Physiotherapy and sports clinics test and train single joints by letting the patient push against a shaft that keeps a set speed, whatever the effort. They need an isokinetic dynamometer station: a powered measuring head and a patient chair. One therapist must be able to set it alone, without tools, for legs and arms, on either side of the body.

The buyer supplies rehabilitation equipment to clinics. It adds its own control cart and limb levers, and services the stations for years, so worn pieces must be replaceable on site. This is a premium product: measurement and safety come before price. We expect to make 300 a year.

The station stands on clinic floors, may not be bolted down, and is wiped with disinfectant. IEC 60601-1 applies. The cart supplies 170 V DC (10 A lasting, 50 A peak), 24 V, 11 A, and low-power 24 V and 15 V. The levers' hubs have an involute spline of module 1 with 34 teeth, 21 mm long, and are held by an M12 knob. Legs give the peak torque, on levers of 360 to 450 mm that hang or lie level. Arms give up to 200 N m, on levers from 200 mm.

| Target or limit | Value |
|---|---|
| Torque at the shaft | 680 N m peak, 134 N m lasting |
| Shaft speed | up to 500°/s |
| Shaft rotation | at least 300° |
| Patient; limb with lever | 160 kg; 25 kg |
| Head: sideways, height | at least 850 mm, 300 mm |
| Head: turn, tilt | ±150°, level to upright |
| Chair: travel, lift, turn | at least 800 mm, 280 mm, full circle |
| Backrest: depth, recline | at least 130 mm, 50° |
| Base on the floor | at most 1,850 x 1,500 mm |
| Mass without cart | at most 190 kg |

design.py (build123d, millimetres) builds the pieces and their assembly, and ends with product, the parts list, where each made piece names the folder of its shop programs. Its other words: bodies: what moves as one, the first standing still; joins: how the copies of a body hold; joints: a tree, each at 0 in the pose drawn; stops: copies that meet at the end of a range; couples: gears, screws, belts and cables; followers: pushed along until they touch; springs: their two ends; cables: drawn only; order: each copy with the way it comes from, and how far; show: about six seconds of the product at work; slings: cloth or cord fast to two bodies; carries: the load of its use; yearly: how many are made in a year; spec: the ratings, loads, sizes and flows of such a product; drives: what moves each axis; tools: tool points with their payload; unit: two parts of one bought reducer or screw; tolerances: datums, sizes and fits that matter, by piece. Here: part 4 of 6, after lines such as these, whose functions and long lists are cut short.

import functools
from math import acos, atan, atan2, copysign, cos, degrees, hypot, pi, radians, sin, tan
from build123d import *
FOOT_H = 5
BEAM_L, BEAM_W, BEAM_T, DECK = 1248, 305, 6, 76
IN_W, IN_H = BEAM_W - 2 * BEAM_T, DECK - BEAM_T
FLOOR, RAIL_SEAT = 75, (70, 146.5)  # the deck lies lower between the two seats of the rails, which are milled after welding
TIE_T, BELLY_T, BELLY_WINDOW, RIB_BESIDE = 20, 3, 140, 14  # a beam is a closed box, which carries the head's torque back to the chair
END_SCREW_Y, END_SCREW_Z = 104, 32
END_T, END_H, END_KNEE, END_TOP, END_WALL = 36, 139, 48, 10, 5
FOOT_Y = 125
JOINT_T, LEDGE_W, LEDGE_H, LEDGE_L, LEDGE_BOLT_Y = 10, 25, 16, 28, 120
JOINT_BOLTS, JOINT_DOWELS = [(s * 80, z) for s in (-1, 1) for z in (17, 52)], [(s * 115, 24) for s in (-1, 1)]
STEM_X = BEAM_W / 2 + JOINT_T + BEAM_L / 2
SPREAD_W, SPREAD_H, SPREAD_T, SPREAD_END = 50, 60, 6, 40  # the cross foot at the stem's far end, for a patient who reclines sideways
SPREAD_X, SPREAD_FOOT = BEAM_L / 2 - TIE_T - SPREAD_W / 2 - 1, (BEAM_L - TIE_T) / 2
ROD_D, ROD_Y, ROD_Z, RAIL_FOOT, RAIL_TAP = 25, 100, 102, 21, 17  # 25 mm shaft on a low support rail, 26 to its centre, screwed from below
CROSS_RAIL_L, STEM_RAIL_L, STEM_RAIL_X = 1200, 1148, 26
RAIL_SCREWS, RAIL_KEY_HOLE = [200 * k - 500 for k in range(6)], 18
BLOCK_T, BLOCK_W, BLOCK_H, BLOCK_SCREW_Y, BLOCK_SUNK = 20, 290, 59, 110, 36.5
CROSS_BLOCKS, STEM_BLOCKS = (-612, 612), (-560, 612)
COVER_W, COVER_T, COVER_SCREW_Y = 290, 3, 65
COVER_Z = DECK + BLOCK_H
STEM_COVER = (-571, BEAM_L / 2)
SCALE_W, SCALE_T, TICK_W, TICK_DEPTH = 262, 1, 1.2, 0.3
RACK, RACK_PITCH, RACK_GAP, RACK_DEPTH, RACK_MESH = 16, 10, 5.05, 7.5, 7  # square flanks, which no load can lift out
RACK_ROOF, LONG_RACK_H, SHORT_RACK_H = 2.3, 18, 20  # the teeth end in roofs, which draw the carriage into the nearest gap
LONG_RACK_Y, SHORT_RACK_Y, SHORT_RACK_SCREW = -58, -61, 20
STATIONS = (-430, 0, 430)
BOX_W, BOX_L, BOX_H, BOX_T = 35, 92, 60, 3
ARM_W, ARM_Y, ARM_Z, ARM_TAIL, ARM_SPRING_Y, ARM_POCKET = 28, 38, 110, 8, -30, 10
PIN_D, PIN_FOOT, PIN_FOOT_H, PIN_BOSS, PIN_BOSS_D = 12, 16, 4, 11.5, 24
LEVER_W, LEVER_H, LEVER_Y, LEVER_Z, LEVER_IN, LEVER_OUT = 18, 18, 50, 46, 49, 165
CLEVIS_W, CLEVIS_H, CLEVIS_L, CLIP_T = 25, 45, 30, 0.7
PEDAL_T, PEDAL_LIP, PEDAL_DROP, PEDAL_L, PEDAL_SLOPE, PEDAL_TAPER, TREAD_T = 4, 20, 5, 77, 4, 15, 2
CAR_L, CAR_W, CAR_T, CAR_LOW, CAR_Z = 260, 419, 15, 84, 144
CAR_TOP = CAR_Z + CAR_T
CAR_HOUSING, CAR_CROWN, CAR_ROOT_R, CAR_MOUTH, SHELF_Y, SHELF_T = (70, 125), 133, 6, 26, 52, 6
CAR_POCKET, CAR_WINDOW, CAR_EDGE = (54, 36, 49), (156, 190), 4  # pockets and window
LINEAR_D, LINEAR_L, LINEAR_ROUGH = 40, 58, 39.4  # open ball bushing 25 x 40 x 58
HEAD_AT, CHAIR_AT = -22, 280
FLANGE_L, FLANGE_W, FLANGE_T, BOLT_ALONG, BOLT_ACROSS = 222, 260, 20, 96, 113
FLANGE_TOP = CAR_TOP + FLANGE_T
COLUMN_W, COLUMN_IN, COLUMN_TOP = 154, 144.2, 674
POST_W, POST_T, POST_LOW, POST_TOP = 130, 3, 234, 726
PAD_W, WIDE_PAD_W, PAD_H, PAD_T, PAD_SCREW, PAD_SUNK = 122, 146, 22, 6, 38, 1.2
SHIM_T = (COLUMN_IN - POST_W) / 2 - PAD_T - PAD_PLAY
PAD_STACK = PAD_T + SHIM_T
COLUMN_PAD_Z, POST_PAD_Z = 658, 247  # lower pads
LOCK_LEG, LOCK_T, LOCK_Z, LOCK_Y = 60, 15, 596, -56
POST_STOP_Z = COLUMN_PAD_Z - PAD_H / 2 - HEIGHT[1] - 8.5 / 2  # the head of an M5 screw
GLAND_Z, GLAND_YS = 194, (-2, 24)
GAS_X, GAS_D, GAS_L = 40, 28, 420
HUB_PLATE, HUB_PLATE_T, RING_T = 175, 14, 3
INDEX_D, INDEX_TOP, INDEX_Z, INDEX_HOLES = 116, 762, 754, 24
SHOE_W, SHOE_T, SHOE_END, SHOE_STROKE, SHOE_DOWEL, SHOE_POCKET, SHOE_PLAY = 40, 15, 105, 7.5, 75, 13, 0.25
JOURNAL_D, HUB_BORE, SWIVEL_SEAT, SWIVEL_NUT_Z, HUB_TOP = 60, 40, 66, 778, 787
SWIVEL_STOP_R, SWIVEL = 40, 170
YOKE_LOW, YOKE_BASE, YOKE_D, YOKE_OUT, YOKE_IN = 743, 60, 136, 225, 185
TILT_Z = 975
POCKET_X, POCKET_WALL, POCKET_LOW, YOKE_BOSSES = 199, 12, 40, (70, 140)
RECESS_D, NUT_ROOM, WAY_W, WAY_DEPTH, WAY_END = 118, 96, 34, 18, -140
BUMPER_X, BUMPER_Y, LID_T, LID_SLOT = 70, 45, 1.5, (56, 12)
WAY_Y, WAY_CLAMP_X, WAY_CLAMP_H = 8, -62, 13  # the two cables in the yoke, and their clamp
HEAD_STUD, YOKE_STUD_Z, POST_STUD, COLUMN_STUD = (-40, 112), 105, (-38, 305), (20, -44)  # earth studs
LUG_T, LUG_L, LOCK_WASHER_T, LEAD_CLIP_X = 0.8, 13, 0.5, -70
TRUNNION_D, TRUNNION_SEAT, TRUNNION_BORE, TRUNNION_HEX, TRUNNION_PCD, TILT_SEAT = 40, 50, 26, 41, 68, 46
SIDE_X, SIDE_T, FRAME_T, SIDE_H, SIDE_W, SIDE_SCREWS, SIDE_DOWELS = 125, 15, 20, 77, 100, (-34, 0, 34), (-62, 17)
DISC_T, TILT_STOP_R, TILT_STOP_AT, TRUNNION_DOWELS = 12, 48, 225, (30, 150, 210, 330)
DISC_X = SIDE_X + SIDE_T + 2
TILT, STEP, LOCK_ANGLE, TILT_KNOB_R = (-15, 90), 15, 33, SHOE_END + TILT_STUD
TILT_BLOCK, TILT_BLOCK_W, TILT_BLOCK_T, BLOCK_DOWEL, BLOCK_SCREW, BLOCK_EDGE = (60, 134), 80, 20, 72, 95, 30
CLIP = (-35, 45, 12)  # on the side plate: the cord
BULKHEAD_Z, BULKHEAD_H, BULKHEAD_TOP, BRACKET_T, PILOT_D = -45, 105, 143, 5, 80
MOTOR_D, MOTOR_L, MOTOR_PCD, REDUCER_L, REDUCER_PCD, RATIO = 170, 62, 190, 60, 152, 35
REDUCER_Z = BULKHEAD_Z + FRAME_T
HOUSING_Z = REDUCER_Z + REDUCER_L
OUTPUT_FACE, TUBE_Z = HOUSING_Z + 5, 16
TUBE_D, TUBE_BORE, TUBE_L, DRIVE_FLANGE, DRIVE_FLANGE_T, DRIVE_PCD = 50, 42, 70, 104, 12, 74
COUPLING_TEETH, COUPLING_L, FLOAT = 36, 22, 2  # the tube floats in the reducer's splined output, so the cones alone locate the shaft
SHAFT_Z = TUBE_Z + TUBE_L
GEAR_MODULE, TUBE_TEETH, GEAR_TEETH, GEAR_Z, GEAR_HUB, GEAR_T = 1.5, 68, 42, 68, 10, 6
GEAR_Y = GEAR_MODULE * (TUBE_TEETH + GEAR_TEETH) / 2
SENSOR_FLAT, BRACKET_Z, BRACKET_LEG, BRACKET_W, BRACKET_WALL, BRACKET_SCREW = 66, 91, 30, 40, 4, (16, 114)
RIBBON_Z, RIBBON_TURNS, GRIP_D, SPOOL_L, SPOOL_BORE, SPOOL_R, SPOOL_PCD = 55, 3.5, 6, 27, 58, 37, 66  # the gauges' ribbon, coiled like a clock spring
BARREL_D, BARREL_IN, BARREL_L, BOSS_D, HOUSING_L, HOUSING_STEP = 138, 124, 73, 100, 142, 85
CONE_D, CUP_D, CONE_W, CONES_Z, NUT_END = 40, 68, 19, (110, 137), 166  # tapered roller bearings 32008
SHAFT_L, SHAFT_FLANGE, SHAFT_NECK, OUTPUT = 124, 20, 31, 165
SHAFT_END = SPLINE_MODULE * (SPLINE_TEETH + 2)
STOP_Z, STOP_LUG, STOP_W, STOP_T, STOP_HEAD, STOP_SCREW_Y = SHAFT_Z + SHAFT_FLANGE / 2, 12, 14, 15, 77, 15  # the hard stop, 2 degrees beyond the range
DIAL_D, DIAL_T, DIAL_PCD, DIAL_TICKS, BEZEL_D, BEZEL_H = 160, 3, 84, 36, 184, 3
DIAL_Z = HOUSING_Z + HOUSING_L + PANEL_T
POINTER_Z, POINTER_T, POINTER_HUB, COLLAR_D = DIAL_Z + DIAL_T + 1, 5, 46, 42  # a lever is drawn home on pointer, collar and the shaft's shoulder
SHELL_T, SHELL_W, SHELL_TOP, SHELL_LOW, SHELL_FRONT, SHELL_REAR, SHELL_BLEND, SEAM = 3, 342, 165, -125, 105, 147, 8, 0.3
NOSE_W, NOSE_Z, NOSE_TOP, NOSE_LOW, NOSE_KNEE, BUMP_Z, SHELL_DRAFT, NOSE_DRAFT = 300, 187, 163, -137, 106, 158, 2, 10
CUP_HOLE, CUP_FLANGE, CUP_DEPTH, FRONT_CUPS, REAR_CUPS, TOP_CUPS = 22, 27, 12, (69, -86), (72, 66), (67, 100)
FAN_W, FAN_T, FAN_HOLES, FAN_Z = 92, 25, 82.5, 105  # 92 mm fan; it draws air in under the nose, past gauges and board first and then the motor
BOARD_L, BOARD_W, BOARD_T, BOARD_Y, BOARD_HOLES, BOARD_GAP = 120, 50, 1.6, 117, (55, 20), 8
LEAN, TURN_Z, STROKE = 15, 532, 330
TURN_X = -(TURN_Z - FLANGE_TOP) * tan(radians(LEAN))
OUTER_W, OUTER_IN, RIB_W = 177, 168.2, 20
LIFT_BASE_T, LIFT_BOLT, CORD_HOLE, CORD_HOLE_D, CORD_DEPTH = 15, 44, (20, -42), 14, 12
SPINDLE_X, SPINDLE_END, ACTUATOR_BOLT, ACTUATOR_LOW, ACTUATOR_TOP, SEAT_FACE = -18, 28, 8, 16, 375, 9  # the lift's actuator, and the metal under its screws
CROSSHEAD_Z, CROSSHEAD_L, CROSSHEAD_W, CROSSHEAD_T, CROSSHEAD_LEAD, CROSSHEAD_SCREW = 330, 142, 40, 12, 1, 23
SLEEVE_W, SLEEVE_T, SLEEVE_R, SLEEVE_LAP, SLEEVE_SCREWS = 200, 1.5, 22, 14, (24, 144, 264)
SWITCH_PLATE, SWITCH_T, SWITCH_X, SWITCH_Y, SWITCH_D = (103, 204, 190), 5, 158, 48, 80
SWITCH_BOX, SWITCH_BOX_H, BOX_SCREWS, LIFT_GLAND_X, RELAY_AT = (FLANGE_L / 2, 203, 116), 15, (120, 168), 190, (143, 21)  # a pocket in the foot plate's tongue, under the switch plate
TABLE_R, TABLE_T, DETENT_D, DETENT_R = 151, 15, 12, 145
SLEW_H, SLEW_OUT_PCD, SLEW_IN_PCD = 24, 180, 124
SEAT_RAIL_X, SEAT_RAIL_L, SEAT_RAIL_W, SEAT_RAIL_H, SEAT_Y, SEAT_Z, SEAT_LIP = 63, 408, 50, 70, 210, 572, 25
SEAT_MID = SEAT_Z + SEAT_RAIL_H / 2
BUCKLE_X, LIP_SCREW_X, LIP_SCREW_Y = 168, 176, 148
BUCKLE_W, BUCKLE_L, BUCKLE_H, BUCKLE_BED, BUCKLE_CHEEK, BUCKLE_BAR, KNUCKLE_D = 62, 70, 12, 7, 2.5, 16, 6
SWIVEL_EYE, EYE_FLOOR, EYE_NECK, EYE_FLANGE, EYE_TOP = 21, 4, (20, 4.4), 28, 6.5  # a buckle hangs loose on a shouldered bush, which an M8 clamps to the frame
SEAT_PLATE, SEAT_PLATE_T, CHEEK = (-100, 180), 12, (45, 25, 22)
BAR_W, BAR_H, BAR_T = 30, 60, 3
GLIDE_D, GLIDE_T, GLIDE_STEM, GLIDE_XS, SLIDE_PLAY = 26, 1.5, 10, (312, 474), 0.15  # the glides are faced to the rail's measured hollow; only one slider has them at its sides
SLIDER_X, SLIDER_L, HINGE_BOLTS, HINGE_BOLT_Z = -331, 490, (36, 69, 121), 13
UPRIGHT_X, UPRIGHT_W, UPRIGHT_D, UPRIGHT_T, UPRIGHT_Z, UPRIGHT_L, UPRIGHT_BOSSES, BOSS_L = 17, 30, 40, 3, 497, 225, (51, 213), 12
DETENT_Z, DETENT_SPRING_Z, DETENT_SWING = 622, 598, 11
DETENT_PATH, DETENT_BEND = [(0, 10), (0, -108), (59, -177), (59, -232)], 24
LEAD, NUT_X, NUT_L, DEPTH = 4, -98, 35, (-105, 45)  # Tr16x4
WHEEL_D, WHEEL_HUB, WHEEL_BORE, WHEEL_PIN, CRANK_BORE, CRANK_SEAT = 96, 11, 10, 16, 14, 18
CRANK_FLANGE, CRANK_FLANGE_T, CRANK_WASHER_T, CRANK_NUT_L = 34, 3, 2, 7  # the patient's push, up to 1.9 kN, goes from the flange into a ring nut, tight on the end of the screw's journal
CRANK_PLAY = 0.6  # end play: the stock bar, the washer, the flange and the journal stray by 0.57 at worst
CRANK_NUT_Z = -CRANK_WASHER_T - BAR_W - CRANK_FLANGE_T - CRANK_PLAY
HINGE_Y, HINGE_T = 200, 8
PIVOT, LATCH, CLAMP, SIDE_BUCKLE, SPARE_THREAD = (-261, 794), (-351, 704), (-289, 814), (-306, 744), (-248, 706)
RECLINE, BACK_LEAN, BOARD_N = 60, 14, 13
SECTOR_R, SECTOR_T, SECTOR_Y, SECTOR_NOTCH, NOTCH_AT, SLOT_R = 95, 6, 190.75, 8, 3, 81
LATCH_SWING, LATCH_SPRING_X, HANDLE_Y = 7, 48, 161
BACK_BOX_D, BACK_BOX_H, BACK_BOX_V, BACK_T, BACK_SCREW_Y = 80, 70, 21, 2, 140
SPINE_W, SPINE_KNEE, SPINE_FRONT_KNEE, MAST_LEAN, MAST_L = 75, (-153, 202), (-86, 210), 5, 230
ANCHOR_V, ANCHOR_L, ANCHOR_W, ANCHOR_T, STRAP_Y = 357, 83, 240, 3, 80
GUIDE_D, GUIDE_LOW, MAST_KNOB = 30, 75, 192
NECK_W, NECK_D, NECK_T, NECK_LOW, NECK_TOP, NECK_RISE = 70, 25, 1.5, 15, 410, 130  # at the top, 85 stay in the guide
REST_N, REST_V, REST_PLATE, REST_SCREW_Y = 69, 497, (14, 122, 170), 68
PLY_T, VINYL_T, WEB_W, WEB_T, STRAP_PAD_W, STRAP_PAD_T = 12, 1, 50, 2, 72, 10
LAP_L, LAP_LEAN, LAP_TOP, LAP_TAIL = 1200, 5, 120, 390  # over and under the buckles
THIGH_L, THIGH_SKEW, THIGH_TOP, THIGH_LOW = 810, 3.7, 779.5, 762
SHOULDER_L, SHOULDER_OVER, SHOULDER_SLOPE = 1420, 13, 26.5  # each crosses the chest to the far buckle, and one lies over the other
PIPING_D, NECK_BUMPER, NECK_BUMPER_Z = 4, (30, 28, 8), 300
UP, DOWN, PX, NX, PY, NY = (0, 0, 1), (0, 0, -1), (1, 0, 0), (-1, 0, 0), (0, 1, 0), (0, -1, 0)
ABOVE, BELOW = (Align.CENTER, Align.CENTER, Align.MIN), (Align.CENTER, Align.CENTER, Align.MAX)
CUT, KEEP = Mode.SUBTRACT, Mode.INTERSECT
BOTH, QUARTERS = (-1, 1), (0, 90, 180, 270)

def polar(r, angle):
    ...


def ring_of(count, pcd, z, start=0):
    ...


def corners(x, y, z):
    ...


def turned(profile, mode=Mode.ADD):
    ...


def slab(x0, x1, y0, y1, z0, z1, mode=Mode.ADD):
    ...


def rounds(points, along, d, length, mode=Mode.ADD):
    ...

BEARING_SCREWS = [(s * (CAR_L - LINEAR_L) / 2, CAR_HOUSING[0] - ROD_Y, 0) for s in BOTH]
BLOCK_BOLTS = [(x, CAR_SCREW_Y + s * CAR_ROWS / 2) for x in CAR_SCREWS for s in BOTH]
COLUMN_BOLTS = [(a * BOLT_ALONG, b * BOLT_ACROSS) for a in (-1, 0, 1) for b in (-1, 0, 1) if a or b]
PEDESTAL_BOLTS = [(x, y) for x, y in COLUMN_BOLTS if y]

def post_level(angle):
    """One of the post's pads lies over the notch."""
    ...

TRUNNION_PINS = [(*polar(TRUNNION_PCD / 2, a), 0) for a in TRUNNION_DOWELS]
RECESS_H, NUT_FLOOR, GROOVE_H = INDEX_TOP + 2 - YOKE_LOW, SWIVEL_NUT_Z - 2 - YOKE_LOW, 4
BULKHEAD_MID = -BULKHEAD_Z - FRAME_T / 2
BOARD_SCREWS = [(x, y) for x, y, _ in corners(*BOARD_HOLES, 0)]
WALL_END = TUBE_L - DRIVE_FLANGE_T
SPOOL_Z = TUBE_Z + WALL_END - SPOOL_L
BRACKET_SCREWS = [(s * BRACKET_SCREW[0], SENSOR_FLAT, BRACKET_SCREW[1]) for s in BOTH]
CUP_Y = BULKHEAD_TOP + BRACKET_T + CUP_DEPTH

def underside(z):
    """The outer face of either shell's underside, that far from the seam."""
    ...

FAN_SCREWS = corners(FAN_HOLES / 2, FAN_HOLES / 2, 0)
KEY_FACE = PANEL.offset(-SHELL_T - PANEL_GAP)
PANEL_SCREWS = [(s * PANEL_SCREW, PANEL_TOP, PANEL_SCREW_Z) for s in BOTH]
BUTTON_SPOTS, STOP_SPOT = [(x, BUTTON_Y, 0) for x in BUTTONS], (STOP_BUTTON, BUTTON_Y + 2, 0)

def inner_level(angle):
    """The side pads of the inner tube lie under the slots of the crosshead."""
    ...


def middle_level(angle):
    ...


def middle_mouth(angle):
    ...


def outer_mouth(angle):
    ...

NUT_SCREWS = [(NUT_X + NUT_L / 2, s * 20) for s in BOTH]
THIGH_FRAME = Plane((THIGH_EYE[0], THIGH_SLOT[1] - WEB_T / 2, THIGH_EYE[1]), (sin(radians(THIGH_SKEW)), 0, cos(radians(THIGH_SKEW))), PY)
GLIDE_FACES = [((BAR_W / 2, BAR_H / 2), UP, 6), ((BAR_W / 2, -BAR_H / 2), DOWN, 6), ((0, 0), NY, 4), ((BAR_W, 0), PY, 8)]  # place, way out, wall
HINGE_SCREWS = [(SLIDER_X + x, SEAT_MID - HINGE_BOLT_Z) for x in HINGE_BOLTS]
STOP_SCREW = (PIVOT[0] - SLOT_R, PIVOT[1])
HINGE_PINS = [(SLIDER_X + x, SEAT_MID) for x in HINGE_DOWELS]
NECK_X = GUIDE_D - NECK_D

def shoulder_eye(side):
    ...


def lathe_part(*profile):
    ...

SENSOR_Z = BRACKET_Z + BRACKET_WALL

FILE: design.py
def make_fan():  # z = 0 is its inlet face
    with BuildPart() as p:
        with BuildSketch():
            RectangleRounded(FAN_W, FAN_W, 5)
            Circle(FAN_W / 2 - 2, mode=CUT)
            Circle(17)
        extrude(amount=FAN_T)
        with Locations((0, 0, FAN_T)), PolarLocations(0, 2, 45, 180):
            Box(FAN_W, 4, 3, align=BELOW)  # struts
        for k in range(7):
            with Locations(Rot(0, 0, 360 * k / 7) * Pos(28, 0, 11) * Rot(40, 0, 0)):
                Box(28, 20, 1.2)  # blades
        rounds(FAN_SCREWS, UP, 4.3, FAN_T, CUT)
    return p.part


def make_button():
    with BuildPart() as p:
        slab(-7.5, 7.5, -7.5, 7.5, 0, 3)
        slab(-5.5, 5.5, -5.5, 5.5, 3, 7)
        rounds([(0, 0, 0)], DOWN, 12, 20)
    return p.part


def make_stop_button():
    return lathe_part((0, -26), (8, -26), (8, 0), (10, 0), (10, 3), (6, 3), (6, 7), (13.5, 7), (13.5, 12, 2), (7, 15), (0, 15))


def p_clip(cord):  # its origin is under the screw
    with BuildPart() as p:
        rounds([(-5, -CLIP[2], 4.5)], PX, 9, 10)
        slab(-5, 5, -CLIP[2], 5, 0, 2)
        rounds([(-5, -CLIP[2], 4.5)], PX, cord, 10, CUT)
        rounds([(0, 0, 0)], UP, 4.3, 2, CUT)
    return p.part


def make_hand_stop():
    return lathe_part((0, 20), (3.6, 20), (3.6, 0), (5, 0), (8, 22), (14, 30), (14, 72, 3), (8, 72), (8, 80, 2), (0, 80))


def plug(d, length, cord):
    return lathe_part((0, 20), (cord / 2 + 0.1, 20), (cord / 2 + 0.1, 0), (0.25 * d, 0), (0.28 * d, 0.25 * length), (0.42 * d, 0.35 * length), (0.42 * d, 0.7 * length),
                      (d / 2, 0.7 * length), (d / 2, length), (0.36 * d, length), (0.36 * d, 0.85 * length), (0, 0.85 * length))


def make_foot_switch():
    with BuildPart() as p:
        turned([(0, 0), (SWITCH_D / 2, 0), (SWITCH_D / 2, 12, 6), (SWITCH_D / 4, 19, 40), (0, 19)])
        rounds([(s * 25, 0, 0) for s in BOTH], UP, 4, 8, CUT)
    return p.part


def make_stop_relay():  # its origin is under the screw
    with BuildPart() as p:
        slab(-13, 13, -41, -6, 0, 14)
        slab(-5, 5, -6, 5, 0, 2)
        rounds([(0, 0, 0)], UP, 3.4, 2, CUT)
    return p.part


def bushing(hole, bore, length):
    """It lines a hole from z = 0 down, and is tight in it."""
    r = hole / 2 + 0.04
    return lathe_part((bore / 2, -length), (r, -length), (r, 0), (r + 3, 0), (r + 3, 2), (bore / 2, 2, 1.9))


def make_cable_clamp():
    with BuildPart() as p:
        Box(10, WAY_W - 4, WAY_CLAMP_H, align=ABOVE)
        for s, d in zip(BOTH, (9, 8)):
            rounds([(-5, s * WAY_Y, WAY_CLAMP_H / 2)], PX, d, 10, CUT)
        rounds([(0, 0, 0)], UP, 4.5, WAY_CLAMP_H, CUT)
    return p.part


def make_earth_lug():
    with BuildPart() as p:
        Cylinder(4, LUG_T, align=ABOVE)
        slab(0, 8, -2, 2, 0, LUG_T)
        rounds([(6, 0, 2)], PX, 3.6, LUG_L - 6)
        Cylinder(2.15, LUG_T, align=ABOVE, mode=CUT)
    return p.part

def end_screws(z):
    """The two screws in an end of the actuator, whose own origin is on its spindle."""
    return [(0, s * ACTUATOR_BOLT, z) for s in BOTH]


STAGE_SCREWS = [(0, s * CROSSHEAD_SCREW, CROSSHEAD_Z) for s in BOTH]
LIFT_MOTOR = (46, 28)


def make_actuator():
    with BuildPart() as p:
        rounds([(0, 0, ACTUATOR_LOW)], UP, SPINDLE_END, 20)
        with BuildSketch(Plane.XY.offset(31)):
            SlotCenterPoint(Vector(LIFT_MOTOR) / 2, LIFT_MOTOR, 63)
        extrude(amount=31)  # gear case
        rounds([(*LIFT_MOTOR, 62)], UP, 62, 125)  # motor
        rounds([(0, 0, 62)], UP, 44, CROSSHEAD_Z - 70)
        rounds([(0, 0, 64)], UP, 36.2, CROSSHEAD_Z, CUT)
        rounds([(0, 0, 64)], UP, 40.2, 6 + STROKE / 2, CUT)
        rounds(end_screws(ACTUATOR_LOW), UP, 6, 14, CUT)
    return p.part


def make_actuator_stage():
    with BuildPart() as p:
        turned([(0, 64), (20, 64), (20, 70), (18, 70), (18, CROSSHEAD_Z - 7), (29, CROSSHEAD_Z - 7), (29, CROSSHEAD_Z), (0, CROSSHEAD_Z)])
        rounds([(0, 0, 72)], UP, SPINDLE_END + 0.2, CROSSHEAD_Z, CUT)
        rounds([(0, 0, 72)], UP, 32.2, 6 + STROKE / 2, CUT)
        rounds(STAGE_SCREWS, DOWN, 5, 7, CUT)
    return p.part


def make_actuator_rod():
    with BuildPart() as p:
        turned([(0, 72), (16, 72), (16, 78), (SPINDLE_END / 2, 78), (SPINDLE_END / 2, ACTUATOR_TOP), (0, ACTUATOR_TOP)])
        rounds(end_screws(ACTUATOR_TOP), DOWN, 6, 14, CUT)
    return p.part


def make_slewing_outer():
    with BuildPart() as p:
        turned([(75.05, 0), (100, 0), (100, SLEW_H), (75.05, SLEW_H)])
        rounds(ring_of(12, SLEW_OUT_PCD, 0), UP, 6.6, SLEW_H, CUT)
        rounds(ring_of(12, SLEW_OUT_PCD, SLEW_H), DOWN, 11, 7, CUT)
    return p.part


def make_slewing_inner():
    with BuildPart() as p:
        turned([(52, 1), (75, 1), (75, SLEW_H + 1), (52, SLEW_H + 1)])
        rounds(ring_of(6, SLEW_IN_PCD, SLEW_H + 1, 30), DOWN, 8, 16, CUT)
    return p.part


WHEEL_Z = -CRANK_WASHER_T - BAR_W - CRANK_PLAY
CRANK_THREAD = (WHEEL_Z - WHEEL_HUB, CRANK_NUT_Z)


def make_lead_screw():  # z = 0 is its shoulder
    collar = NUT_X + NUT_L - DEPTH[0] - SLIDER_X - BAR_W - CRANK_WASHER_T
    seat, journal = WHEEL_BORE / 2 - 0.02, CRANK_BORE / 2 - 0.05
    with BuildPart() as p:
        turned([(0, -60), (seat, -60), (seat, CRANK_THREAD[0]), (6, CRANK_THREAD[0]), (6, CRANK_THREAD[1]), (journal, CRANK_THREAD[1]), (journal, 0), (11, 0), (11, 4), (8, 4),
                (8, collar), (12, collar), (12, collar + 6), (0, collar + 6)])
        rounds([(-7, 0, WHEEL_Z - WHEEL_PIN)], PX, 4, 14, CUT)
    return p.part


def make_lead_nut():
    high = SEAT_MID - SEAT_Z - SEAT_PLATE_T
    with BuildPart() as p:
        slab(0, NUT_L, -28, 28, 0, high + 15)
        rounds([(0, 0, high)], PX, 16.1, NUT_L, CUT)
        rounds([(NUT_L / 2, y, 0) for _, y in NUT_SCREWS], UP, 6.6, high + 15, CUT)
    return p.part


def make_handwheel():
    r = WHEEL_D / 2
    with BuildPart() as p:
        turned([(WHEEL_BORE / 2, WHEEL_HUB), (14, WHEEL_HUB), (14, 20), (r - 12, 24), (r - 10, 19), (r, 19, 4), (r, 34, 5), (r - 12, 34, 3), (r - 14, 29), (WHEEL_BORE / 2, 29)])
        rounds([(0, -r + 7, 33)], UP, 18, 50)
        rounds([(14, 0, WHEEL_PIN)], NX, 4, 28, CUT)
    return p.part


KNUCKLE = (BUCKLE_L / 2 - KNUCKLE_D / 2 - 1, BUCKLE_BED + WEB_T + KNUCKLE_D / 2)


def make_buckle():
    w = BUCKLE_W / 2
    with BuildPart() as p:
        Box(BUCKLE_W, BUCKLE_L, BUCKLE_H, align=ABOVE)
        fillet(p.edges().filter_by(Axis.X).group_by(Axis.Y)[0].sort_by(Axis.Z)[-1], 2.5)
        rounds([(-w, *KNUCKLE)], PX, KNUCKLE_D + 1, BUCKLE_W)
        slab(BUCKLE_CHEEK - w, w - BUCKLE_CHEEK, BUCKLE_BAR - BUCKLE_L / 2, BUCKLE_L, BUCKLE_BED, 2 * BUCKLE_H, CUT)
        slab(-WEB_W / 2 - 0.5, WEB_W / 2 + 0.5, -BUCKLE_L, 0, BUCKLE_BED, BUCKLE_BED + WEB_T, CUT)
        rounds([(-w, *KNUCKLE)], PX, 3, BUCKLE_W, CUT)
        rounds([(0, 0, 0)], UP, SWIVEL_EYE, EYE_FLOOR, CUT)
        rounds([(0, 0, EYE_FLOOR)], UP, EYE_FLANGE + 2, BUCKLE_BED, CUT)
    return p.part


def make_buckle_lever():
    w = BUCKLE_W / 2 - BUCKLE_CHEEK - 0.1
    with BuildPart() as p:
        slab(-w, w, BUCKLE_BAR + 1 - BUCKLE_L / 2, KNUCKLE[0], BUCKLE_BED + WEB_T, BUCKLE_H)
        rounds([(-w, *KNUCKLE)], PX, KNUCKLE_D, 2 * w)
        rounds([(-w, *KNUCKLE)], PX, 3, 2 * w, CUT)
    return p.part


def make_t_nut():
    return lathe_part((3, -9), (3.77, -9), (3.77, 0), (9.5, 0), (9.5, 1.2), (3, 1.2))


def make_hand_grip():
    return lathe_part((0, -11), (4, -11), (4, 0), (10, 0), (11.5, 20), (11.5, 135, 8), (0, 135))


def make_neck_bumper():
    with BuildPart() as p:
        Box(*NECK_BUMPER, align=ABOVE)
        chamfer(p.edges().group_by(Axis.Z)[-1], 3)
    return p.part


def tube_plug(w, h, bore_w, bore_h):
    with BuildPart() as p:
        Box(w, h, 3, align=ABOVE)
        Box(bore_w + 0.08, bore_h + 0.08, 10, align=BELOW)  # tight in its tube
        Box(bore_w - 5, bore_h - 5, 10, align=BELOW, mode=CUT)
    return p.part


# =========================================================================== places
def facing(at, out, x=None):
    return (Plane(at, x, out) if x else Plane(at, z_dir=out)).location


def on(frame, points, out=UP):
    return [frame * facing(p, out) for p in points]


def upright_plate(frame, y, t):
    """A plate drawn in x and z, once on each side, its inner face y from the middle."""
    return [frame * Pos(0, v, 0) * Rot(90, 0, 0) for v in (-y, y + t)]


def pads(frame, width, level):
    return [frame * facing((*polar(width / 2, a), level(a)), polar(1, a), polar(1, a + 90)) for a in QUARTERS]


def each(places, points, out=UP):
    return [q for place in places for q in on(place, points, out)]


HALF_TURN = Rot(0, 0, 180)
BASE = Pos(0, 0, FOOT_H)
CROSS, STEM = BASE * Rot(0, 0, -90), BASE * Pos(STEM_X, 0, 0)
BEAMS = (CROSS, STEM)
CARS = (CROSS * Pos(HEAD_AT, 0, 0), STEM * Pos(CHAIR_AT, 0, 0))
COLUMN = BASE * Pos(0, -HEAD_AT, 0)
YOKE, HEAD = COLUMN * Pos(0, 0, YOKE_LOW), COLUMN * Pos(0, 0, TILT_Z)
DRIVE = HEAD * Rot(90, 0, 0)
REAR = DRIVE * Rot(0, 180, 0)
SIDES = [DRIVE * facing((s * SIDE_X, 0, 0), (s, 0, 0), DOWN) for s in (1, -1)]
LOCK = SIDES[0] * Pos(0, 0, SIDE_T) * Rot(0, 0, 90 - LOCK_ANGLE)
SHOES = [YOKE * Pos(0, 0, SHOE_PLAY), LOCK * Pos(0, 0, SHOE_T + SHOE_PLAY) * Rot(180, 0, 0)]
CLIPS = [SIDES[1] * Pos(CLIP[0], CLIP[1] + CLIP[2], SIDE_T), DRIVE * facing((LEAD_CLIP_X, HEAD_STUD[1] - CLIP[2], BULKHEAD_Z), DOWN, PX)]
FOOT = CARS[1] * Pos(0, 0, FLANGE_TOP)
LIFT = FOOT * Rot(0, -LEAN, 0)
SPINDLE = LIFT * Pos(SPINDLE_X, 0, 0)
SEAT = CARS[1] * Pos(TURN_X, 0, 0)
STUDS = [DRIVE * facing((*HEAD_STUD, BULKHEAD_Z), DOWN, PX), YOKE * facing((-POCKET_X, 0, YOKE_STUD_Z), NX, PY),
         COLUMN * facing((POST_W / 2 - POST_T, *POST_STUD), NX, UP), COLUMN * Pos(*COLUMN_STUD, FLANGE_TOP) * Rot(0, 0, 20)]
LUGS = [f * Pos(0, 0, LOCK_WASHER_T + k * LUG_T) * Rot(0, 0, 180 * k) for f, count in zip(STUDS, (2, 2, 2, 1)) for k in range(count)]
WAY_CLAMP = YOKE * Pos(WAY_CLAMP_X, 0, YOKE_BASE - WAY_DEPTH)
RELAY = FOOT * Pos(*RELAY_AT, -SWITCH_BOX_H)
DETENT = SEAT * Pos(DETENT_R, 0, DETENT_Z)
CRANK = SEAT * facing((SLIDER_X + BAR_W + CRANK_WASHER_T, 0, SEAT_MID), PX, NY)
BACK, CATCH = SEAT * Pos(PIVOT[0], 0, PIVOT[1]), SEAT * Pos(LATCH[0], 0, LATCH[1])
BOARD = BACK * Rot(0, -BACK_LEAN, 0)
MAST = BACK * Pos(SPINE_KNEE[0], 0, SPINE_KNEE[1]) * Rot(0, MAST_LEAN, 0)
CUSHIONS = [f * Pos(0, 0, VINYL_T) for f in (SEAT * Pos(0, 0, SEAT_Z + SEAT_RAIL_H), BOARD * facing((BOARD_N, 0, 0), PX, UP), BOARD * facing((REST_N, 0, REST_V), PX, UP))]
BACKINGS = [f * Pos(0, 0, -VINYL_T) for f in CUSHIONS]
PEDALS = [f * Pos(0, LEVER_Y, LEVER_Z) for f in (CROSS * Pos(STATIONS[0], 0, 0), CROSS * Pos(STATIONS[2], 0, 0), STEM, STEM * HALF_TURN)]
TREADS = [f * Pos(0, LEVER_OUT + PEDAL_T / 2, -PEDAL_DROP) for f in PEDALS]
PINS = (CROSS * Pos(STATIONS[0], 0, 0), CROSS * Pos(STATIONS[2], 0, 0), STEM)
ARMS = [f * Pos(x, ARM_Y, ARM_Z) for f in BEAMS for x in STATIONS]
ENDS = [f * facing((BEAM_L / 2, 0, 0), PX, PY) for f in (CROSS, CROSS * HALF_TURN, STEM)]
TIES = [f * t * facing((-BEAM_L / 2, 0, 0), PX, PY) for f in BEAMS for t in (HALF_TURN, Pos(0, 0, 0))]
JOINT_WASHERS = on(CROSS, [(x, -BEAM_W / 2, z) for x, z in JOINT_BOLTS], NY)
SPREADS = [STEM * facing((SPREAD_X, s * (SPREAD_FOOT - SPREAD_END / 2), 0), (0, s, 0), (-s, 0, 0)) for s in BOTH]
BEADS = [f * Pos(x, 0, COVER_Z) * t * Pos(0, BEAM_W / 2, 0) for f, x in zip(BEAMS, (0, sum(STEM_COVER) / 2)) for t in (Pos(0, 0, 0), HALF_TURN)]
RAILS = [f * Pos(x, s * ROD_Y, DECK) for f, x in zip(BEAMS, (0, STEM_RAIL_X)) for s in BOTH]
BLOCKS = [f * Pos(x, 0, DECK) for f, xs in zip(BEAMS, (CROSS_BLOCKS, STEM_BLOCKS)) for x in xs]
CAR_BLOCKS = [f * t * Pos(0, ROD_Y, ROD_Z) for f in CARS for t in (Pos(0, 0, 0), HALF_TURN)]
RACK_Z = CAR_LOW + SHELF_T + SHORT_RACK_H - RACK_MESH / 2
OUTER_PADS = pads(COLUMN, COLUMN_IN - 2 * PAD_STACK, lambda a: COLUMN_PAD_Z) + pads(LIFT, COLUMN_IN - 2 * PAD_STACK, middle_mouth) + pads(LIFT, OUTER_IN - 2 * PAD_STACK, outer_mouth)
INNER_PADS = pads(COLUMN, POST_W + 2 * SHIM_T, post_level) + pads(LIFT, POST_W + 2 * SHIM_T, inner_level) + pads(LIFT, COLUMN_W + 2 * SHIM_T, middle_level)
OUTER_SHIMS, INNER_SHIMS = [f * Pos(0, 0, PAD_T) for f in OUTER_PADS], [f * Pos(0, 0, -SHIM_T) for f in INNER_PADS]
PAD_POINTS = lambda z: [(s * PAD_SCREW, 0, z) for s in BOTH]
TRUNNIONS = [f * Pos(0, 0, POCKET_X - SIDE_X) * Rot(180, 0, 0) for f in SIDES]
YOKE_COVERS = [YOKE * facing((s * YOKE_OUT, 0, 0), (s, 0, 0), (0, s, 0)) for s in BOTH]
CUPS = (on(DRIVE, [(s * FRONT_CUPS[0], FRONT_CUPS[1], NOSE_Z) for s in BOTH]) + on(DRIVE, [(s * TOP_CUPS[0], CUP_Y, TOP_CUPS[1]) for s in BOTH], PY)
        + on(REAR, [(s * REAR_CUPS[0], REAR_CUPS[1], SHELL_REAR) for s in BOTH]))
SENSOR = DRIVE * Pos(0, GEAR_Y, SENSOR_Z)
KEYS, FAN = DRIVE * KEY_FACE.location, DRIVE * underside(FAN_Z).location
UPRIGHTS = [SEAT * Pos(UPRIGHT_X, s * (SEAT_Y + UPRIGHT_D / 2), UPRIGHT_Z) for s in BOTH]
SLIDERS = [SEAT * Pos(SLIDER_X, 0, SEAT_MID) * Rot(a, 0, 0) * Pos(0, HINGE_Y - BAR_W, 0) for a in (180, 0)]
HINGES = upright_plate(BACK, HINGE_Y, HINGE_T)
outward = lambda points, y: [SEAT * facing((x, s * y, z), (0, s, 0), (-s, 0, 0)) for s in BOTH for x, z in points]
LAP = SEAT * Pos(SEAT_RAIL_X - BUCKLE_X, 0, SEAT_MID) * Rot(0, -LAP_LEAN, 0)
BUCKLE_TURNS = (LAP_LEAN, THIGH_SKEW, -LAP_LEAN, 0, SHOULDER_SLOPE - 90, 90 - SHOULDER_SLOPE)  # each swivels to its strap's pull
BUCKLES = [f * Rot(0, 0, a) for f, a in zip(outward([(SEAT_RAIL_X + s * BUCKLE_X, SEAT_MID) for s in BOTH], SEAT_Y) + outward([SIDE_BUCKLE], HINGE_Y + HINGE_T), BUCKLE_TURNS)]
EYES = [CUSHIONS[1] * shoulder_eye(side) for side in (1, -1)] + [SEAT * THIGH_FRAME.location]
WHEEL = SEAT * facing((SLIDER_X - CRANK_PLAY, 0, SEAT_MID), NX, NY)
PLUGS = [COLUMN * facing((-184, 98, 664), (0.1, 0, -1)), COLUMN * facing((-128, 104, 690), (0.15, 0, -1)), SEAT * facing((-392, 95, 800), (0, 0.3, -1))]
HAND_STOP = COLUMN * facing((140, -186, 850), (0.5, 0.8, 0.2))

AT = {
    "Crossbar": [CROSS], "Stem": [STEM], "Crossbar belly": [CROSS], "Stem belly": [STEM], "Tie": TIES[:3], "Joint tie": TIES[3:],
    "Rib": [f * facing((x0 + x + (RIB_BESIDE if x > 0 else -RIB_BESIDE) - BELLY_T / 2, 0, 0), PX, PY) for f, x0 in zip(BEAMS, (0, STEM_RAIL_X)) for x in RAIL_SCREWS],
    "Joint flange": [BASE * facing((BEAM_W / 2, 0, 0), PX, PY)],
    "Ledge": [STEM * Pos((LEDGE_W - BEAM_L) / 2, s * LEDGE_BOLT_Y, IN_H) for s in BOTH],
    "Joint washer": JOINT_WASHERS, "Joint nut": [f * Pos(0, 0, 2) for f in JOINT_WASHERS], "Joint bolt": [f * Pos(0, 0, 13) for f in JOINT_WASHERS],
    "Joint tube": on(CROSS, [(x, 0, z) for x, z in JOINT_BOLTS], NY), "Joint dowel": on(CROSS, [(x, BEAM_W / 2, z) for x, z in JOINT_DOWELS], PY),
    "Ledge bolt": on(STEM, [((LEDGE_W - BEAM_L) / 2, s * LEDGE_BOLT_Y, DECK) for s in BOTH]),
    "Foot": each(TIES[:3], [(s * FOOT_Y, 0, TIE_T / 2) for s in BOTH], PY) + each(SPREADS, [(0, 0, SPREAD_END / 2)], PY),
    "Cross foot": [STEM * Pos(SPREAD_X, 0, SPREAD_H / 2)], "Cross foot end": SPREADS,
    "End plate": ENDS,
    "End screw": each(ENDS, [(s * END_SCREW_Y, END_SCREW_Z, END_T - 12) for s in BOTH]),
    "Crossbar rail": RAILS[:2], "Stem rail": RAILS[2:],
    "Rail washer": each(RAILS, [(x, 0, -BEAM_T) for x in RAIL_SCREWS], DOWN), "Rail screw": each(RAILS, [(x, 0, -BEAM_T - 1.6) for x in RAIL_SCREWS], DOWN),
    "Cover block": BLOCKS,
    "Block washer": each(BLOCKS, [(0, s * BLOCK_SCREW_Y, BLOCK_H - BLOCK_SUNK) for s in BOTH]),
    "Block screw": each(BLOCKS, [(0, s * BLOCK_SCREW_Y, BLOCK_H - BLOCK_SUNK + 1.6) for s in BOTH]),
    "Crossbar cover": [CROSS * Pos(0, 0, COVER_Z)], "Stem cover": [STEM * Pos(0, 0, COVER_Z)], "Crossbar bead": BEADS[:2], "Stem bead": BEADS[2:],
    "Crossbar scale": [CROSS * Pos(0, 0, COVER_Z + COVER_T)], "Stem scale": [STEM * Pos(0, 0, COVER_Z + COVER_T)],
    "Cover screw": each(BLOCKS, [(0, s * COVER_SCREW_Y, BLOCK_H + COVER_T + SCALE_T) for s in BOTH]),
    "Rack box": [f * Pos(x, 0, FLOOR + BOX_H / 2) for f in BEAMS for x in STATIONS],
    "Thrust lug": [f * facing((s * BOX_W / 2, ARM_Y, FLOOR), (0, -s, 0), (s, 0, 0)) for f in BEAMS for s in BOTH],
    "Long rack": [f * Pos((x + RACK_PITCH / 2) % RACK_PITCH, LONG_RACK_Y, RACK_Z) * Rot(180, 0, 0) for f, x in zip(BEAMS, (HEAD_AT, CHAIR_AT))],
    "Rack arm": ARMS,
    "Arm dowel": each(ARMS, [(-20, 0, 0)], PX),
    "Arm shim": [f * facing((s * (BOX_W / 2 - BOX_T), 0, 0), (-s, 0, 0), PY) for f in ARMS[1::3] for s in BOTH],
    "Rack spring": each(ARMS, [(0, ARM_SPRING_Y - ARM_Y, RACK / 2 - ARM_POCKET)]),
    "Pin boss": each(PINS, [(0, 0, DECK - BEAM_T - PIN_BOSS)]),
    "Lift pin": each(PINS, [(0, 0, LEVER_Z + LEVER_H / 2)]),
    "Pedal clevis": [f * Pos(0, 0, DECK - BEAM_T - CLEVIS_H / 2 - LEVER_Z) for f in PEDALS],
    "Pedal lever": PEDALS,
    "Lever pin": each(PEDALS, [(CLEVIS_W / 2, 0, 0)], PX), "Lever clip": [f * facing((-CLEVIS_W / 2 - 0.125, 0, 0), NX, UP) for f in PEDALS],
    "Small pedal": TREADS[:2], "Wide pedal": TREADS[2:],
    "Small tread": [f * Rot(-PEDAL_SLOPE, 0, 0) * Pos(0, 0, PEDAL_T / 2) for f in TREADS[:2]],
    "Wide tread": [f * Rot(-PEDAL_SLOPE, 0, 0) * Pos(0, 0, PEDAL_T / 2) for f in TREADS[2:]],

    "Carriage block": CAR_BLOCKS,
    "Linear bearing": [f * facing((s * (CAR_L / 2 - LINEAR_L), 0, 0), (s, 0, 0), UP) for f in CAR_BLOCKS for s in BOTH],
    "Bearing screw": each(CAR_BLOCKS, BEARING_SCREWS, NY),
    "Carriage plate": [f * Pos(0, 0, CAR_Z) for f in CARS],
    "Carriage screw": each(CAR_BLOCKS, [(x, y - ROD_Y, CAR_LOW + CAR_POCKET[2] - ROD_Z) for x, y in BLOCK_BOLTS], DOWN),
    "Short rack": [f * Pos(0, SHORT_RACK_Y, RACK_Z) for f in CARS],
    "Rack screw": each(CARS, [(s * SHORT_RACK_SCREW, SHORT_RACK_Y, CAR_LOW) for s in BOTH], DOWN),
    "Flange screw": on(CARS[0], [(x, y, FLANGE_TOP - 12) for x, y in COLUMN_BOLTS]) + on(CARS[1], [(x, y, FLANGE_TOP - 12) for x, y in PEDESTAL_BOLTS]),

    "Column flange": [COLUMN * Pos(0, 0, CAR_TOP)], "Column": [COLUMN * Pos(0, 0, FLANGE_TOP)],
    "Lock block": [COLUMN * Pos(-COLUMN_W / 2 - LOCK_T, -COLUMN_W / 2 - LOCK_T, LOCK_Z)],
    "Height handle": [COLUMN * facing((-POST_W / 2, LOCK_Y, LOCK_Z), NX, UP)],
    "Gland": on(COLUMN, [(-COLUMN_W / 2, y, GLAND_Z) for y in GLAND_YS], NX),
    "Outer pad": OUTER_PADS[:8], "Wide outer pad": OUTER_PADS[8:], "Inner pad": INNER_PADS[:8], "Wide inner pad": INNER_PADS[8:],
    "Pad shim": OUTER_SHIMS[:8] + INNER_SHIMS[:8], "Wide pad shim": OUTER_SHIMS[8:] + INNER_SHIMS[8:],
    "Pad insert": each(OUTER_PADS, PAD_POINTS(PAD_T)),
    "Outer pad screw": each(OUTER_PADS[:8], PAD_POINTS(PAD_STACK + (COLUMN_W - COLUMN_IN) / 2 - 0.2)),
    "Wide pad screw": each(OUTER_PADS[8:], PAD_POINTS(PAD_STACK + (OUTER_W - OUTER_IN) / 2 - 0.2)),
    "Post pad screw": each(INNER_PADS[:4], PAD_POINTS(PAD_T - PAD_SUNK)), "Inner pad screw": each(INNER_PADS[4:], PAD_POINTS(PAD_T - PAD_SUNK)),
    "Post": [COLUMN * Pos(0, 0, POST_LOW)],
    "Post stop": on(COLUMN, [(POST_W / 2, 0, POST_STOP_Z)], PX),
    "Post nut": each(INNER_PADS[:4], PAD_POINTS(-SHIM_T - POST_T), DOWN) + on(COLUMN, [(POST_W / 2 - POST_T, 0, POST_STOP_Z)], NX),
    "Gas cylinder": on(COLUMN, [(GAS_X, 0, POST_TOP)]), "Gas rod": on(COLUMN, [(GAS_X, 0, FLANGE_TOP)]),
    "Gas screw": on(COLUMN, [(GAS_X, 0, CAR_TOP + 9)], DOWN),
    "Swivel hub": [COLUMN * Pos(0, 0, POST_TOP)], "Thrust ring": [COLUMN * Pos(0, 0, POST_TOP + HUB_PLATE_T)],
    "Swivel dowel": on(COLUMN, [(0, SWIVEL_STOP_R, INDEX_TOP - 9)]),
    "Swivel nut": [COLUMN * Pos(0, 0, SWIVEL_NUT_Z + 0.05)],
    "Yoke": [YOKE], "Swivel bush": [YOKE * Pos(0, 0, NUT_FLOOR)],
    "Swivel knob": on(COLUMN, [(SHOE_END, 0, INDEX_Z)], PX),
    "Lock shoe": SHOES, "Shoe spring": each(SHOES, [(SHOE_DOWEL + 4, 0, SHOE_T - SHOE_POCKET + 5.8)], PX),
    "Shoe dowel": each(SHOES, [(SHOE_DOWEL, 0, SHOE_T + SHOE_PLAY - SHOE_POCKET)]),
    "Hub bushing": on(COLUMN, [(0, 0, HUB_TOP)]), "Cable clamp": [WAY_CLAMP], "Clamp screw": [WAY_CLAMP * Pos(0, 0, WAY_CLAMP_H)],
    "Earth washer": STUDS, "Earth lug": LUGS, "Earth nut": [LUGS[5] * Pos(0, 0, LUG_T)], "Earth stud": on(STUDS[2], [(0, 0, -POST_T)], DOWN),
    "Earth screw": [LUGS[k] * Pos(0, 0, LUG_T) for k in (1, 3, 6)],
    "Yoke lid": [YOKE * Pos(0, 0, YOKE_BASE)],
    "Bumper": on(YOKE, [(s * BUMPER_X, BUMPER_Y, YOKE_BASE + LID_T) for s in BOTH]),
    "Yoke cover": YOKE_COVERS, "Yoke screw": each(YOKE_COVERS, [(0, z, LID_T) for z in YOKE_BOSSES]),
    "Trunnion": TRUNNIONS, "Trunnion screw": each(TRUNNIONS, ring_of(6, TRUNNION_PCD, -8), DOWN),
    "Trunnion dowel": on(TRUNNIONS[0], [(x, y, -8) for x, y, _ in TRUNNION_PINS]),
    "Index disc": [SIDES[0] * Pos(0, 0, DISC_X - SIDE_X)], "Tilt spacer": [SIDES[1] * Pos(0, 0, DISC_X - SIDE_X)],

    "Lock plate": SIDES[:1], "Side plate": SIDES[1:], "Tilt bush": [f * Pos(0, 0, SIDE_T) for f in SIDES],
    "Side screw": each(SIDES, [(BULKHEAD_MID, y, SIDE_T - 9) for y in SIDE_SCREWS]),
    "Lock dowel": on(SIDES[0], [(BULKHEAD_MID, y, SIDE_T - 28) for y in SIDE_DOWELS]) + on(LOCK, [(BLOCK_DOWEL, s * BLOCK_EDGE, -14) for s in BOTH]),
    "Tilt dowel": on(SIDES[0], [(*polar(TILT_STOP_R, 90 - TILT_STOP_AT), 0)]),
    "Tilt block": [LOCK],
    "Tilt screw": on(LOCK, [(BLOCK_SCREW, s * BLOCK_EDGE, TILT_BLOCK_T - 8.5) for s in BOTH]),
    "Tilt knob": [LOCK * facing((SHOE_END, 0, TILT_BLOCK_T / 2), PX, UP)],
    "Cord clip": CLIPS[:1], "Lead clip": CLIPS[1:], "Clip screw": [f * Pos(0, 0, 2) for f in CLIPS],
    "Bulkhead": [DRIVE * Pos(0, 0, BULKHEAD_Z)],
    "Motor": [DRIVE * Pos(0, 0, BULKHEAD_Z)], "Motor shaft": [DRIVE * Pos(0, 0, BULKHEAD_Z)],
    "Tachometer": [DRIVE * Pos(0, 0, BULKHEAD_Z - MOTOR_L - 20)],
    "Motor screw": on(DRIVE, ring_of(4, MOTOR_PCD, BULKHEAD_Z - 12), DOWN),
    "Reducer": [DRIVE * Pos(0, 0, REDUCER_Z)], "Reducer input": [DRIVE * Pos(0, 0, REDUCER_Z)], "Reducer output": [DRIVE * Pos(0, 0, REDUCER_Z)],
    "Reducer screw": on(DRIVE, ring_of(8, REDUCER_PCD, HOUSING_Z + 12, 22.5)),
    "Sensing tube": [DRIVE * Pos(0, 0, TUBE_Z)], "Lever shaft": [DRIVE * Pos(0, 0, SHAFT_Z)],
    "Spline seal": [DRIVE * Pos(0, 0, TUBE_Z - FLOAT / 2)],  # keeps the grease in the coupling
    "Gauge": [DRIVE * Pos(0, 0, TUBE_Z + (COUPLING_L + WALL_END) / 2) * Rot(0, 0, a) for a in (0, 180)],
    "Lead spool": [DRIVE * Pos(0, 0, SPOOL_Z)], "Spool screw": on(DRIVE, ring_of(3, SPOOL_PCD, SPOOL_Z), DOWN),
    "Lead grip": on(DRIVE, [(0, -SPOOL_R, RIBBON_Z)], NY) + on(DRIVE, [(0, BARREL_D / 2, RIBBON_Z)], PY),
    "Shaft screw": on(DRIVE, ring_of(6, DRIVE_PCD, SHAFT_Z + SHAFT_FLANGE - 11, 30)),
    "Stop block": [DRIVE * Pos(0, 0, STOP_Z - STOP_T / 2)], "Stop screw": on(DRIVE, [(-STOP_HEAD, s * STOP_SCREW_Y, STOP_Z) for s in BOTH], NX),
    "Bearing cone": on(DRIVE, [(0, 0, z) for z in CONES_Z]), "Bearing cup": on(DRIVE, [(0, 0, z) for z in CONES_Z]),
    "Shaft nut": [DRIVE * Pos(0, 0, CONES_Z[1] + CONE_W)],
    "Output housing": [DRIVE * Pos(0, 0, HOUSING_Z)],
    "Sensor gear": [DRIVE * Pos(0, GEAR_Y, GEAR_Z)], "Gear pin": on(DRIVE, [(-7, GEAR_Y, GEAR_Z + GEAR_HUB / 2)], PX),
    "Sensor bracket": [DRIVE * Pos(0, SENSOR_FLAT, BRACKET_Z)],
    "Bracket screw": on(DRIVE * Pos(0, BRACKET_WALL, 0), BRACKET_SCREWS, PY),
    "Sensor nut": [SENSOR * Pos(0, 0, -BRACKET_WALL - 5)], "Potentiometer": [SENSOR], "Potentiometer shaft": [SENSOR],
    "Dial": [DRIVE * Pos(0, 0, DIAL_Z)], "Dial screw": on(DRIVE, ring_of(4, DIAL_PCD, DIAL_Z + DIAL_T - 0.09, 45)),
    "Shaft collar": [DRIVE * Pos(0, 0, NUT_END)], "Pointer": [DRIVE * Pos(0, 0, POINTER_Z)], "Pointer screw": on(DRIVE, [(-SHAFT_END / 2 - 5, 0, POINTER_Z + POINTER_T / 2)], NX),
    "Board spacer": on(DRIVE, [(x, BOARD_Y + y, REDUCER_Z) for x, y in BOARD_SCREWS]),
    "Amplifier board": [DRIVE * Pos(0, BOARD_Y, REDUCER_Z + BOARD_GAP)],

    "Board screw": on(DRIVE, [(x, BOARD_Y + y, REDUCER_Z + BOARD_GAP + BOARD_T) for x, y in BOARD_SCREWS]),
    "Shell bracket": [HEAD * Pos(0, 0, BULKHEAD_TOP)],
    "Front spacer": on(DRIVE, [(s * FRONT_CUPS[0], FRONT_CUPS[1], REDUCER_Z) for s in BOTH]),
    "Rear spacer": on(REAR, [(s * REAR_CUPS[0], REAR_CUPS[1], -BULKHEAD_Z) for s in BOTH]),
    "Front shell": [DRIVE], "Rear shell": [REAR], "Screw cup": CUPS,
    "Shell screw": each(CUPS, [(0, 0, 3 - CUP_DEPTH)]) + on(HEAD, [(s * 35, BULKHEAD_MID, BULKHEAD_TOP + BRACKET_T) for s in BOTH]),
    "Button panel": [DRIVE], "Panel screw": on(DRIVE, PANEL_SCREWS, PY), "Button": [KEYS * Pos(q) for q in BUTTON_SPOTS], "Stop button": [KEYS * Pos(STOP_SPOT)],
    "Fan": on(FAN, [(0, 0, -SHELL_T)], DOWN), "Fan screw": on(FAN, FAN_SCREWS), "Fan nut": on(FAN * Pos(0, 0, -SHELL_T - FAN_T), FAN_SCREWS, DOWN),
    "Hand stop": [HAND_STOP], "Motor plug": PLUGS[:1], "Data plug": PLUGS[1:2], "Lift plug": PLUGS[2:],

    "Foot plate": [CARS[1] * Pos(0, 0, CAR_TOP)], "Switch plate": [FOOT], "Lift base": [FOOT],
    "Foot switch": [FOOT * Pos(SWITCH_X, s * SWITCH_Y, SWITCH_T) for s in BOTH],
    "Box screw": on(FOOT, [(x, 0, SWITCH_T) for x in BOX_SCREWS]), "Lift gland": on(FOOT, [(LIFT_GLAND_X, 0, SWITCH_T)]),
    "Stop relay": [RELAY], "Relay screw": [RELAY * Pos(0, 0, 2)], "Lift bushing": on(FOOT, [(*CORD_HOLE, LIFT_BASE_T)]),
    "Switch screw": on(FOOT, [(SWITCH_X + a * 25, b * SWITCH_Y, 0) for b in BOTH for a in BOTH], DOWN),
    "Lift screw": on(FOOT, corners(LIFT_BOLT, LIFT_BOLT - 24, 11 - FLANGE_T), DOWN),
    "Inner tube": [LIFT], "Middle tube": [LIFT], "Outer tube": [LIFT], "Front sleeve": [LIFT], "Rear sleeve": [LIFT],
    "Sleeve screw": [LIFT * facing((0, s * SLEEVE_W / 2, z), (0, s, 0)) for s in BOTH for z in SLEEVE_SCREWS],
    "Actuator": [SPINDLE], "Actuator stage": [SPINDLE], "Actuator rod": [SPINDLE],
    "Actuator screw": on(SPINDLE, end_screws(ACTUATOR_LOW - SEAT_FACE), DOWN),
    "Crosshead": [SPINDLE * Pos(0, 0, CROSSHEAD_Z)], "Crosshead screw": on(SPINDLE * Pos(0, 0, CROSSHEAD_T - 5.5), STAGE_SCREWS),
    "Stage screw": [SPINDLE * facing((0, s * CROSSHEAD_L / 2, CROSSHEAD_Z + CROSSHEAD_T / 2), (0, s, 0)) for s in BOTH],
    "Index table": [SEAT * Pos(0, 0, TURN_Z)],
    "Table screw": on(SPINDLE, end_screws(ACTUATOR_TOP + SEAT_FACE)),
    "Slewing outer": [SEAT * Pos(0, 0, TURN_Z + TABLE_T)], "Slewing inner": [SEAT * Pos(0, 0, TURN_Z + TABLE_T)],
    "Ring screw": on(SEAT, ring_of(12, SLEW_OUT_PCD, TURN_Z + TABLE_T + SLEW_H - 7)),

    "Seat plate": [SEAT * Pos(0, 0, SEAT_Z)], "Seat screw": on(SEAT, ring_of(6, SLEW_IN_PCD, SEAT_Z + SEAT_PLATE_T, 30)),
    "Seat rail": [SEAT * Pos(SEAT_RAIL_X, 0, SEAT_MID) * t * Pos(0, -SEAT_Y, 0) for t in (Pos(0, 0, 0), HALF_TURN)],
    "Rail plug": [SEAT * facing((SEAT_RAIL_X + SEAT_RAIL_L / 2, s * (SEAT_Y - SEAT_RAIL_W / 2), SEAT_MID), PX, PY) for s in BOTH],
    "Front bar": [SEAT * Pos(SEAT_PLATE[1] + BAR_W / 2, 0, SEAT_Z + BAR_H / 2)],
    "Detent lug": upright_plate(DETENT, 6.2, 6), "Detent lever": [DETENT],
    "Detent cheek": [SEAT * Pos(DETENT_R + 4, s * (6.2 + CHEEK[1] / 2), SEAT_Z) for s in BOTH],
    "Detent dowel": on(DETENT, [(0, -12, 0)], PY) + on(DETENT, [(-DETENT_D / 2, 0, DETENT_SPRING_Z - DETENT_Z)], PX),
    "Detent spring": on(DETENT, [(DETENT_D / 2, 0, DETENT_SPRING_Z - DETENT_Z)], PX),
    "Detent grip": [DETENT * Pos(DETENT_PATH[-1][0], 0, DETENT_PATH[-1][1])],
    "Upright": UPRIGHTS, "Upright boss": each(UPRIGHTS, [(UPRIGHT_W / 2, 0, z) for z in UPRIGHT_BOSSES], PX),
    "Upright knob": each(UPRIGHTS, [(UPRIGHT_W / 2 - 5, 0, UPRIGHT_BOSSES[0])], PX),
    "Hand grip": each(UPRIGHTS, [(UPRIGHT_W / 2 + BOSS_L, 0, UPRIGHT_BOSSES[1])], PX),
    "Lead nut": [SEAT * Pos(NUT_X, 0, SEAT_Z + SEAT_PLATE_T)], "Lead screw": [CRANK],
    "Nut screw": on(SEAT, [(x, y, SEAT_MID + 15) for x, y in NUT_SCREWS]),
    "Handwheel": [WHEEL], "Wheel pin": on(WHEEL, [(-14, 0, WHEEL_PIN)], PX),
    "Slider": SLIDERS, "Glide": [f * facing((x, *place), out) for f, count in zip(SLIDERS, (4, 2)) for place, out, _ in GLIDE_FACES[:count] for x in GLIDE_XS],
    "Rear bar": [SEAT * Pos(SLIDER_X + BAR_W / 2, 0, SEAT_MID)], "Crank bush": on(SEAT, [(SLIDER_X, 0, SEAT_MID)], NX),
    "Crank washer": on(CRANK, [(0, 0, 0)], DOWN), "Crank nut": on(CRANK, [(0, 0, CRANK_NUT_Z)], DOWN),
    "Hinge plate": HINGES,
    "Hinge dowel": outward(HINGE_PINS, HINGE_Y + HINGE_T - 20), "Blanking screw": outward([SPARE_THREAD], HINGE_Y + HINGE_T),
    "Hinge screw": outward([*HINGE_SCREWS, STOP_SCREW], HINGE_Y + HINGE_T), "Rod screw": outward([PIVOT, LATCH], HINGE_Y + HINGE_T),
    "Clamp lever": [f * Rot(0, 0, a) for f, a in zip(outward([CLAMP], SECTOR_Y + SECTOR_T), (-88, 38))],
    "Pivot rod": [BACK * Rot(90, 0, 0)], "Pivot washer": outward([PIVOT], HINGE_Y - 3),
    "Latch rod": [CATCH * Rot(90, 0, 0)], "Latch washer": outward([LATCH], HINGE_Y - 3),
    "Latch tube": [CATCH * Rot(90, 0, 0)], "Latch arm": upright_plate(CATCH, SECTOR_Y, SECTOR_T),
    "Latch handle": [CATCH * Pos(0, s * HANDLE_Y, 0) for s in BOTH],
    "Latch spring": on(SEAT, [(LATCH[0] + LATCH_SPRING_X, s * (SECTOR_Y + SECTOR_T / 2), SEAT_MID + BAR_H / 2 - 2) for s in BOTH]),

    "Sector": upright_plate(BACK, SECTOR_Y, SECTOR_T),
    "Back box": [BOARD * Pos(BOARD_N - BACK_BOX_D / 2, 0, BACK_BOX_V)],
    "Spine side": upright_plate(BACK, SPINE_W / 2, BACK_T), "Spine rear": [BACK * Rot(90, 0, 0)], "Spine front": [BACK * Rot(90, 0, 0)],
    "Anchor plate": [BACKINGS[1] * Pos(ANCHOR_V + ANCHOR_L / 2, 0, -ANCHOR_T)],
    "Neck guide": [MAST * Pos(BACK_T + GUIDE_D / 2, 0, GUIDE_LOW)], "Mast boss": on(MAST, [(0, 0, MAST_KNOB)], NX),
    "Neck knob": on(MAST, [(NECK_X + NECK_D - NECK_T, 0, MAST_KNOB)], NX),
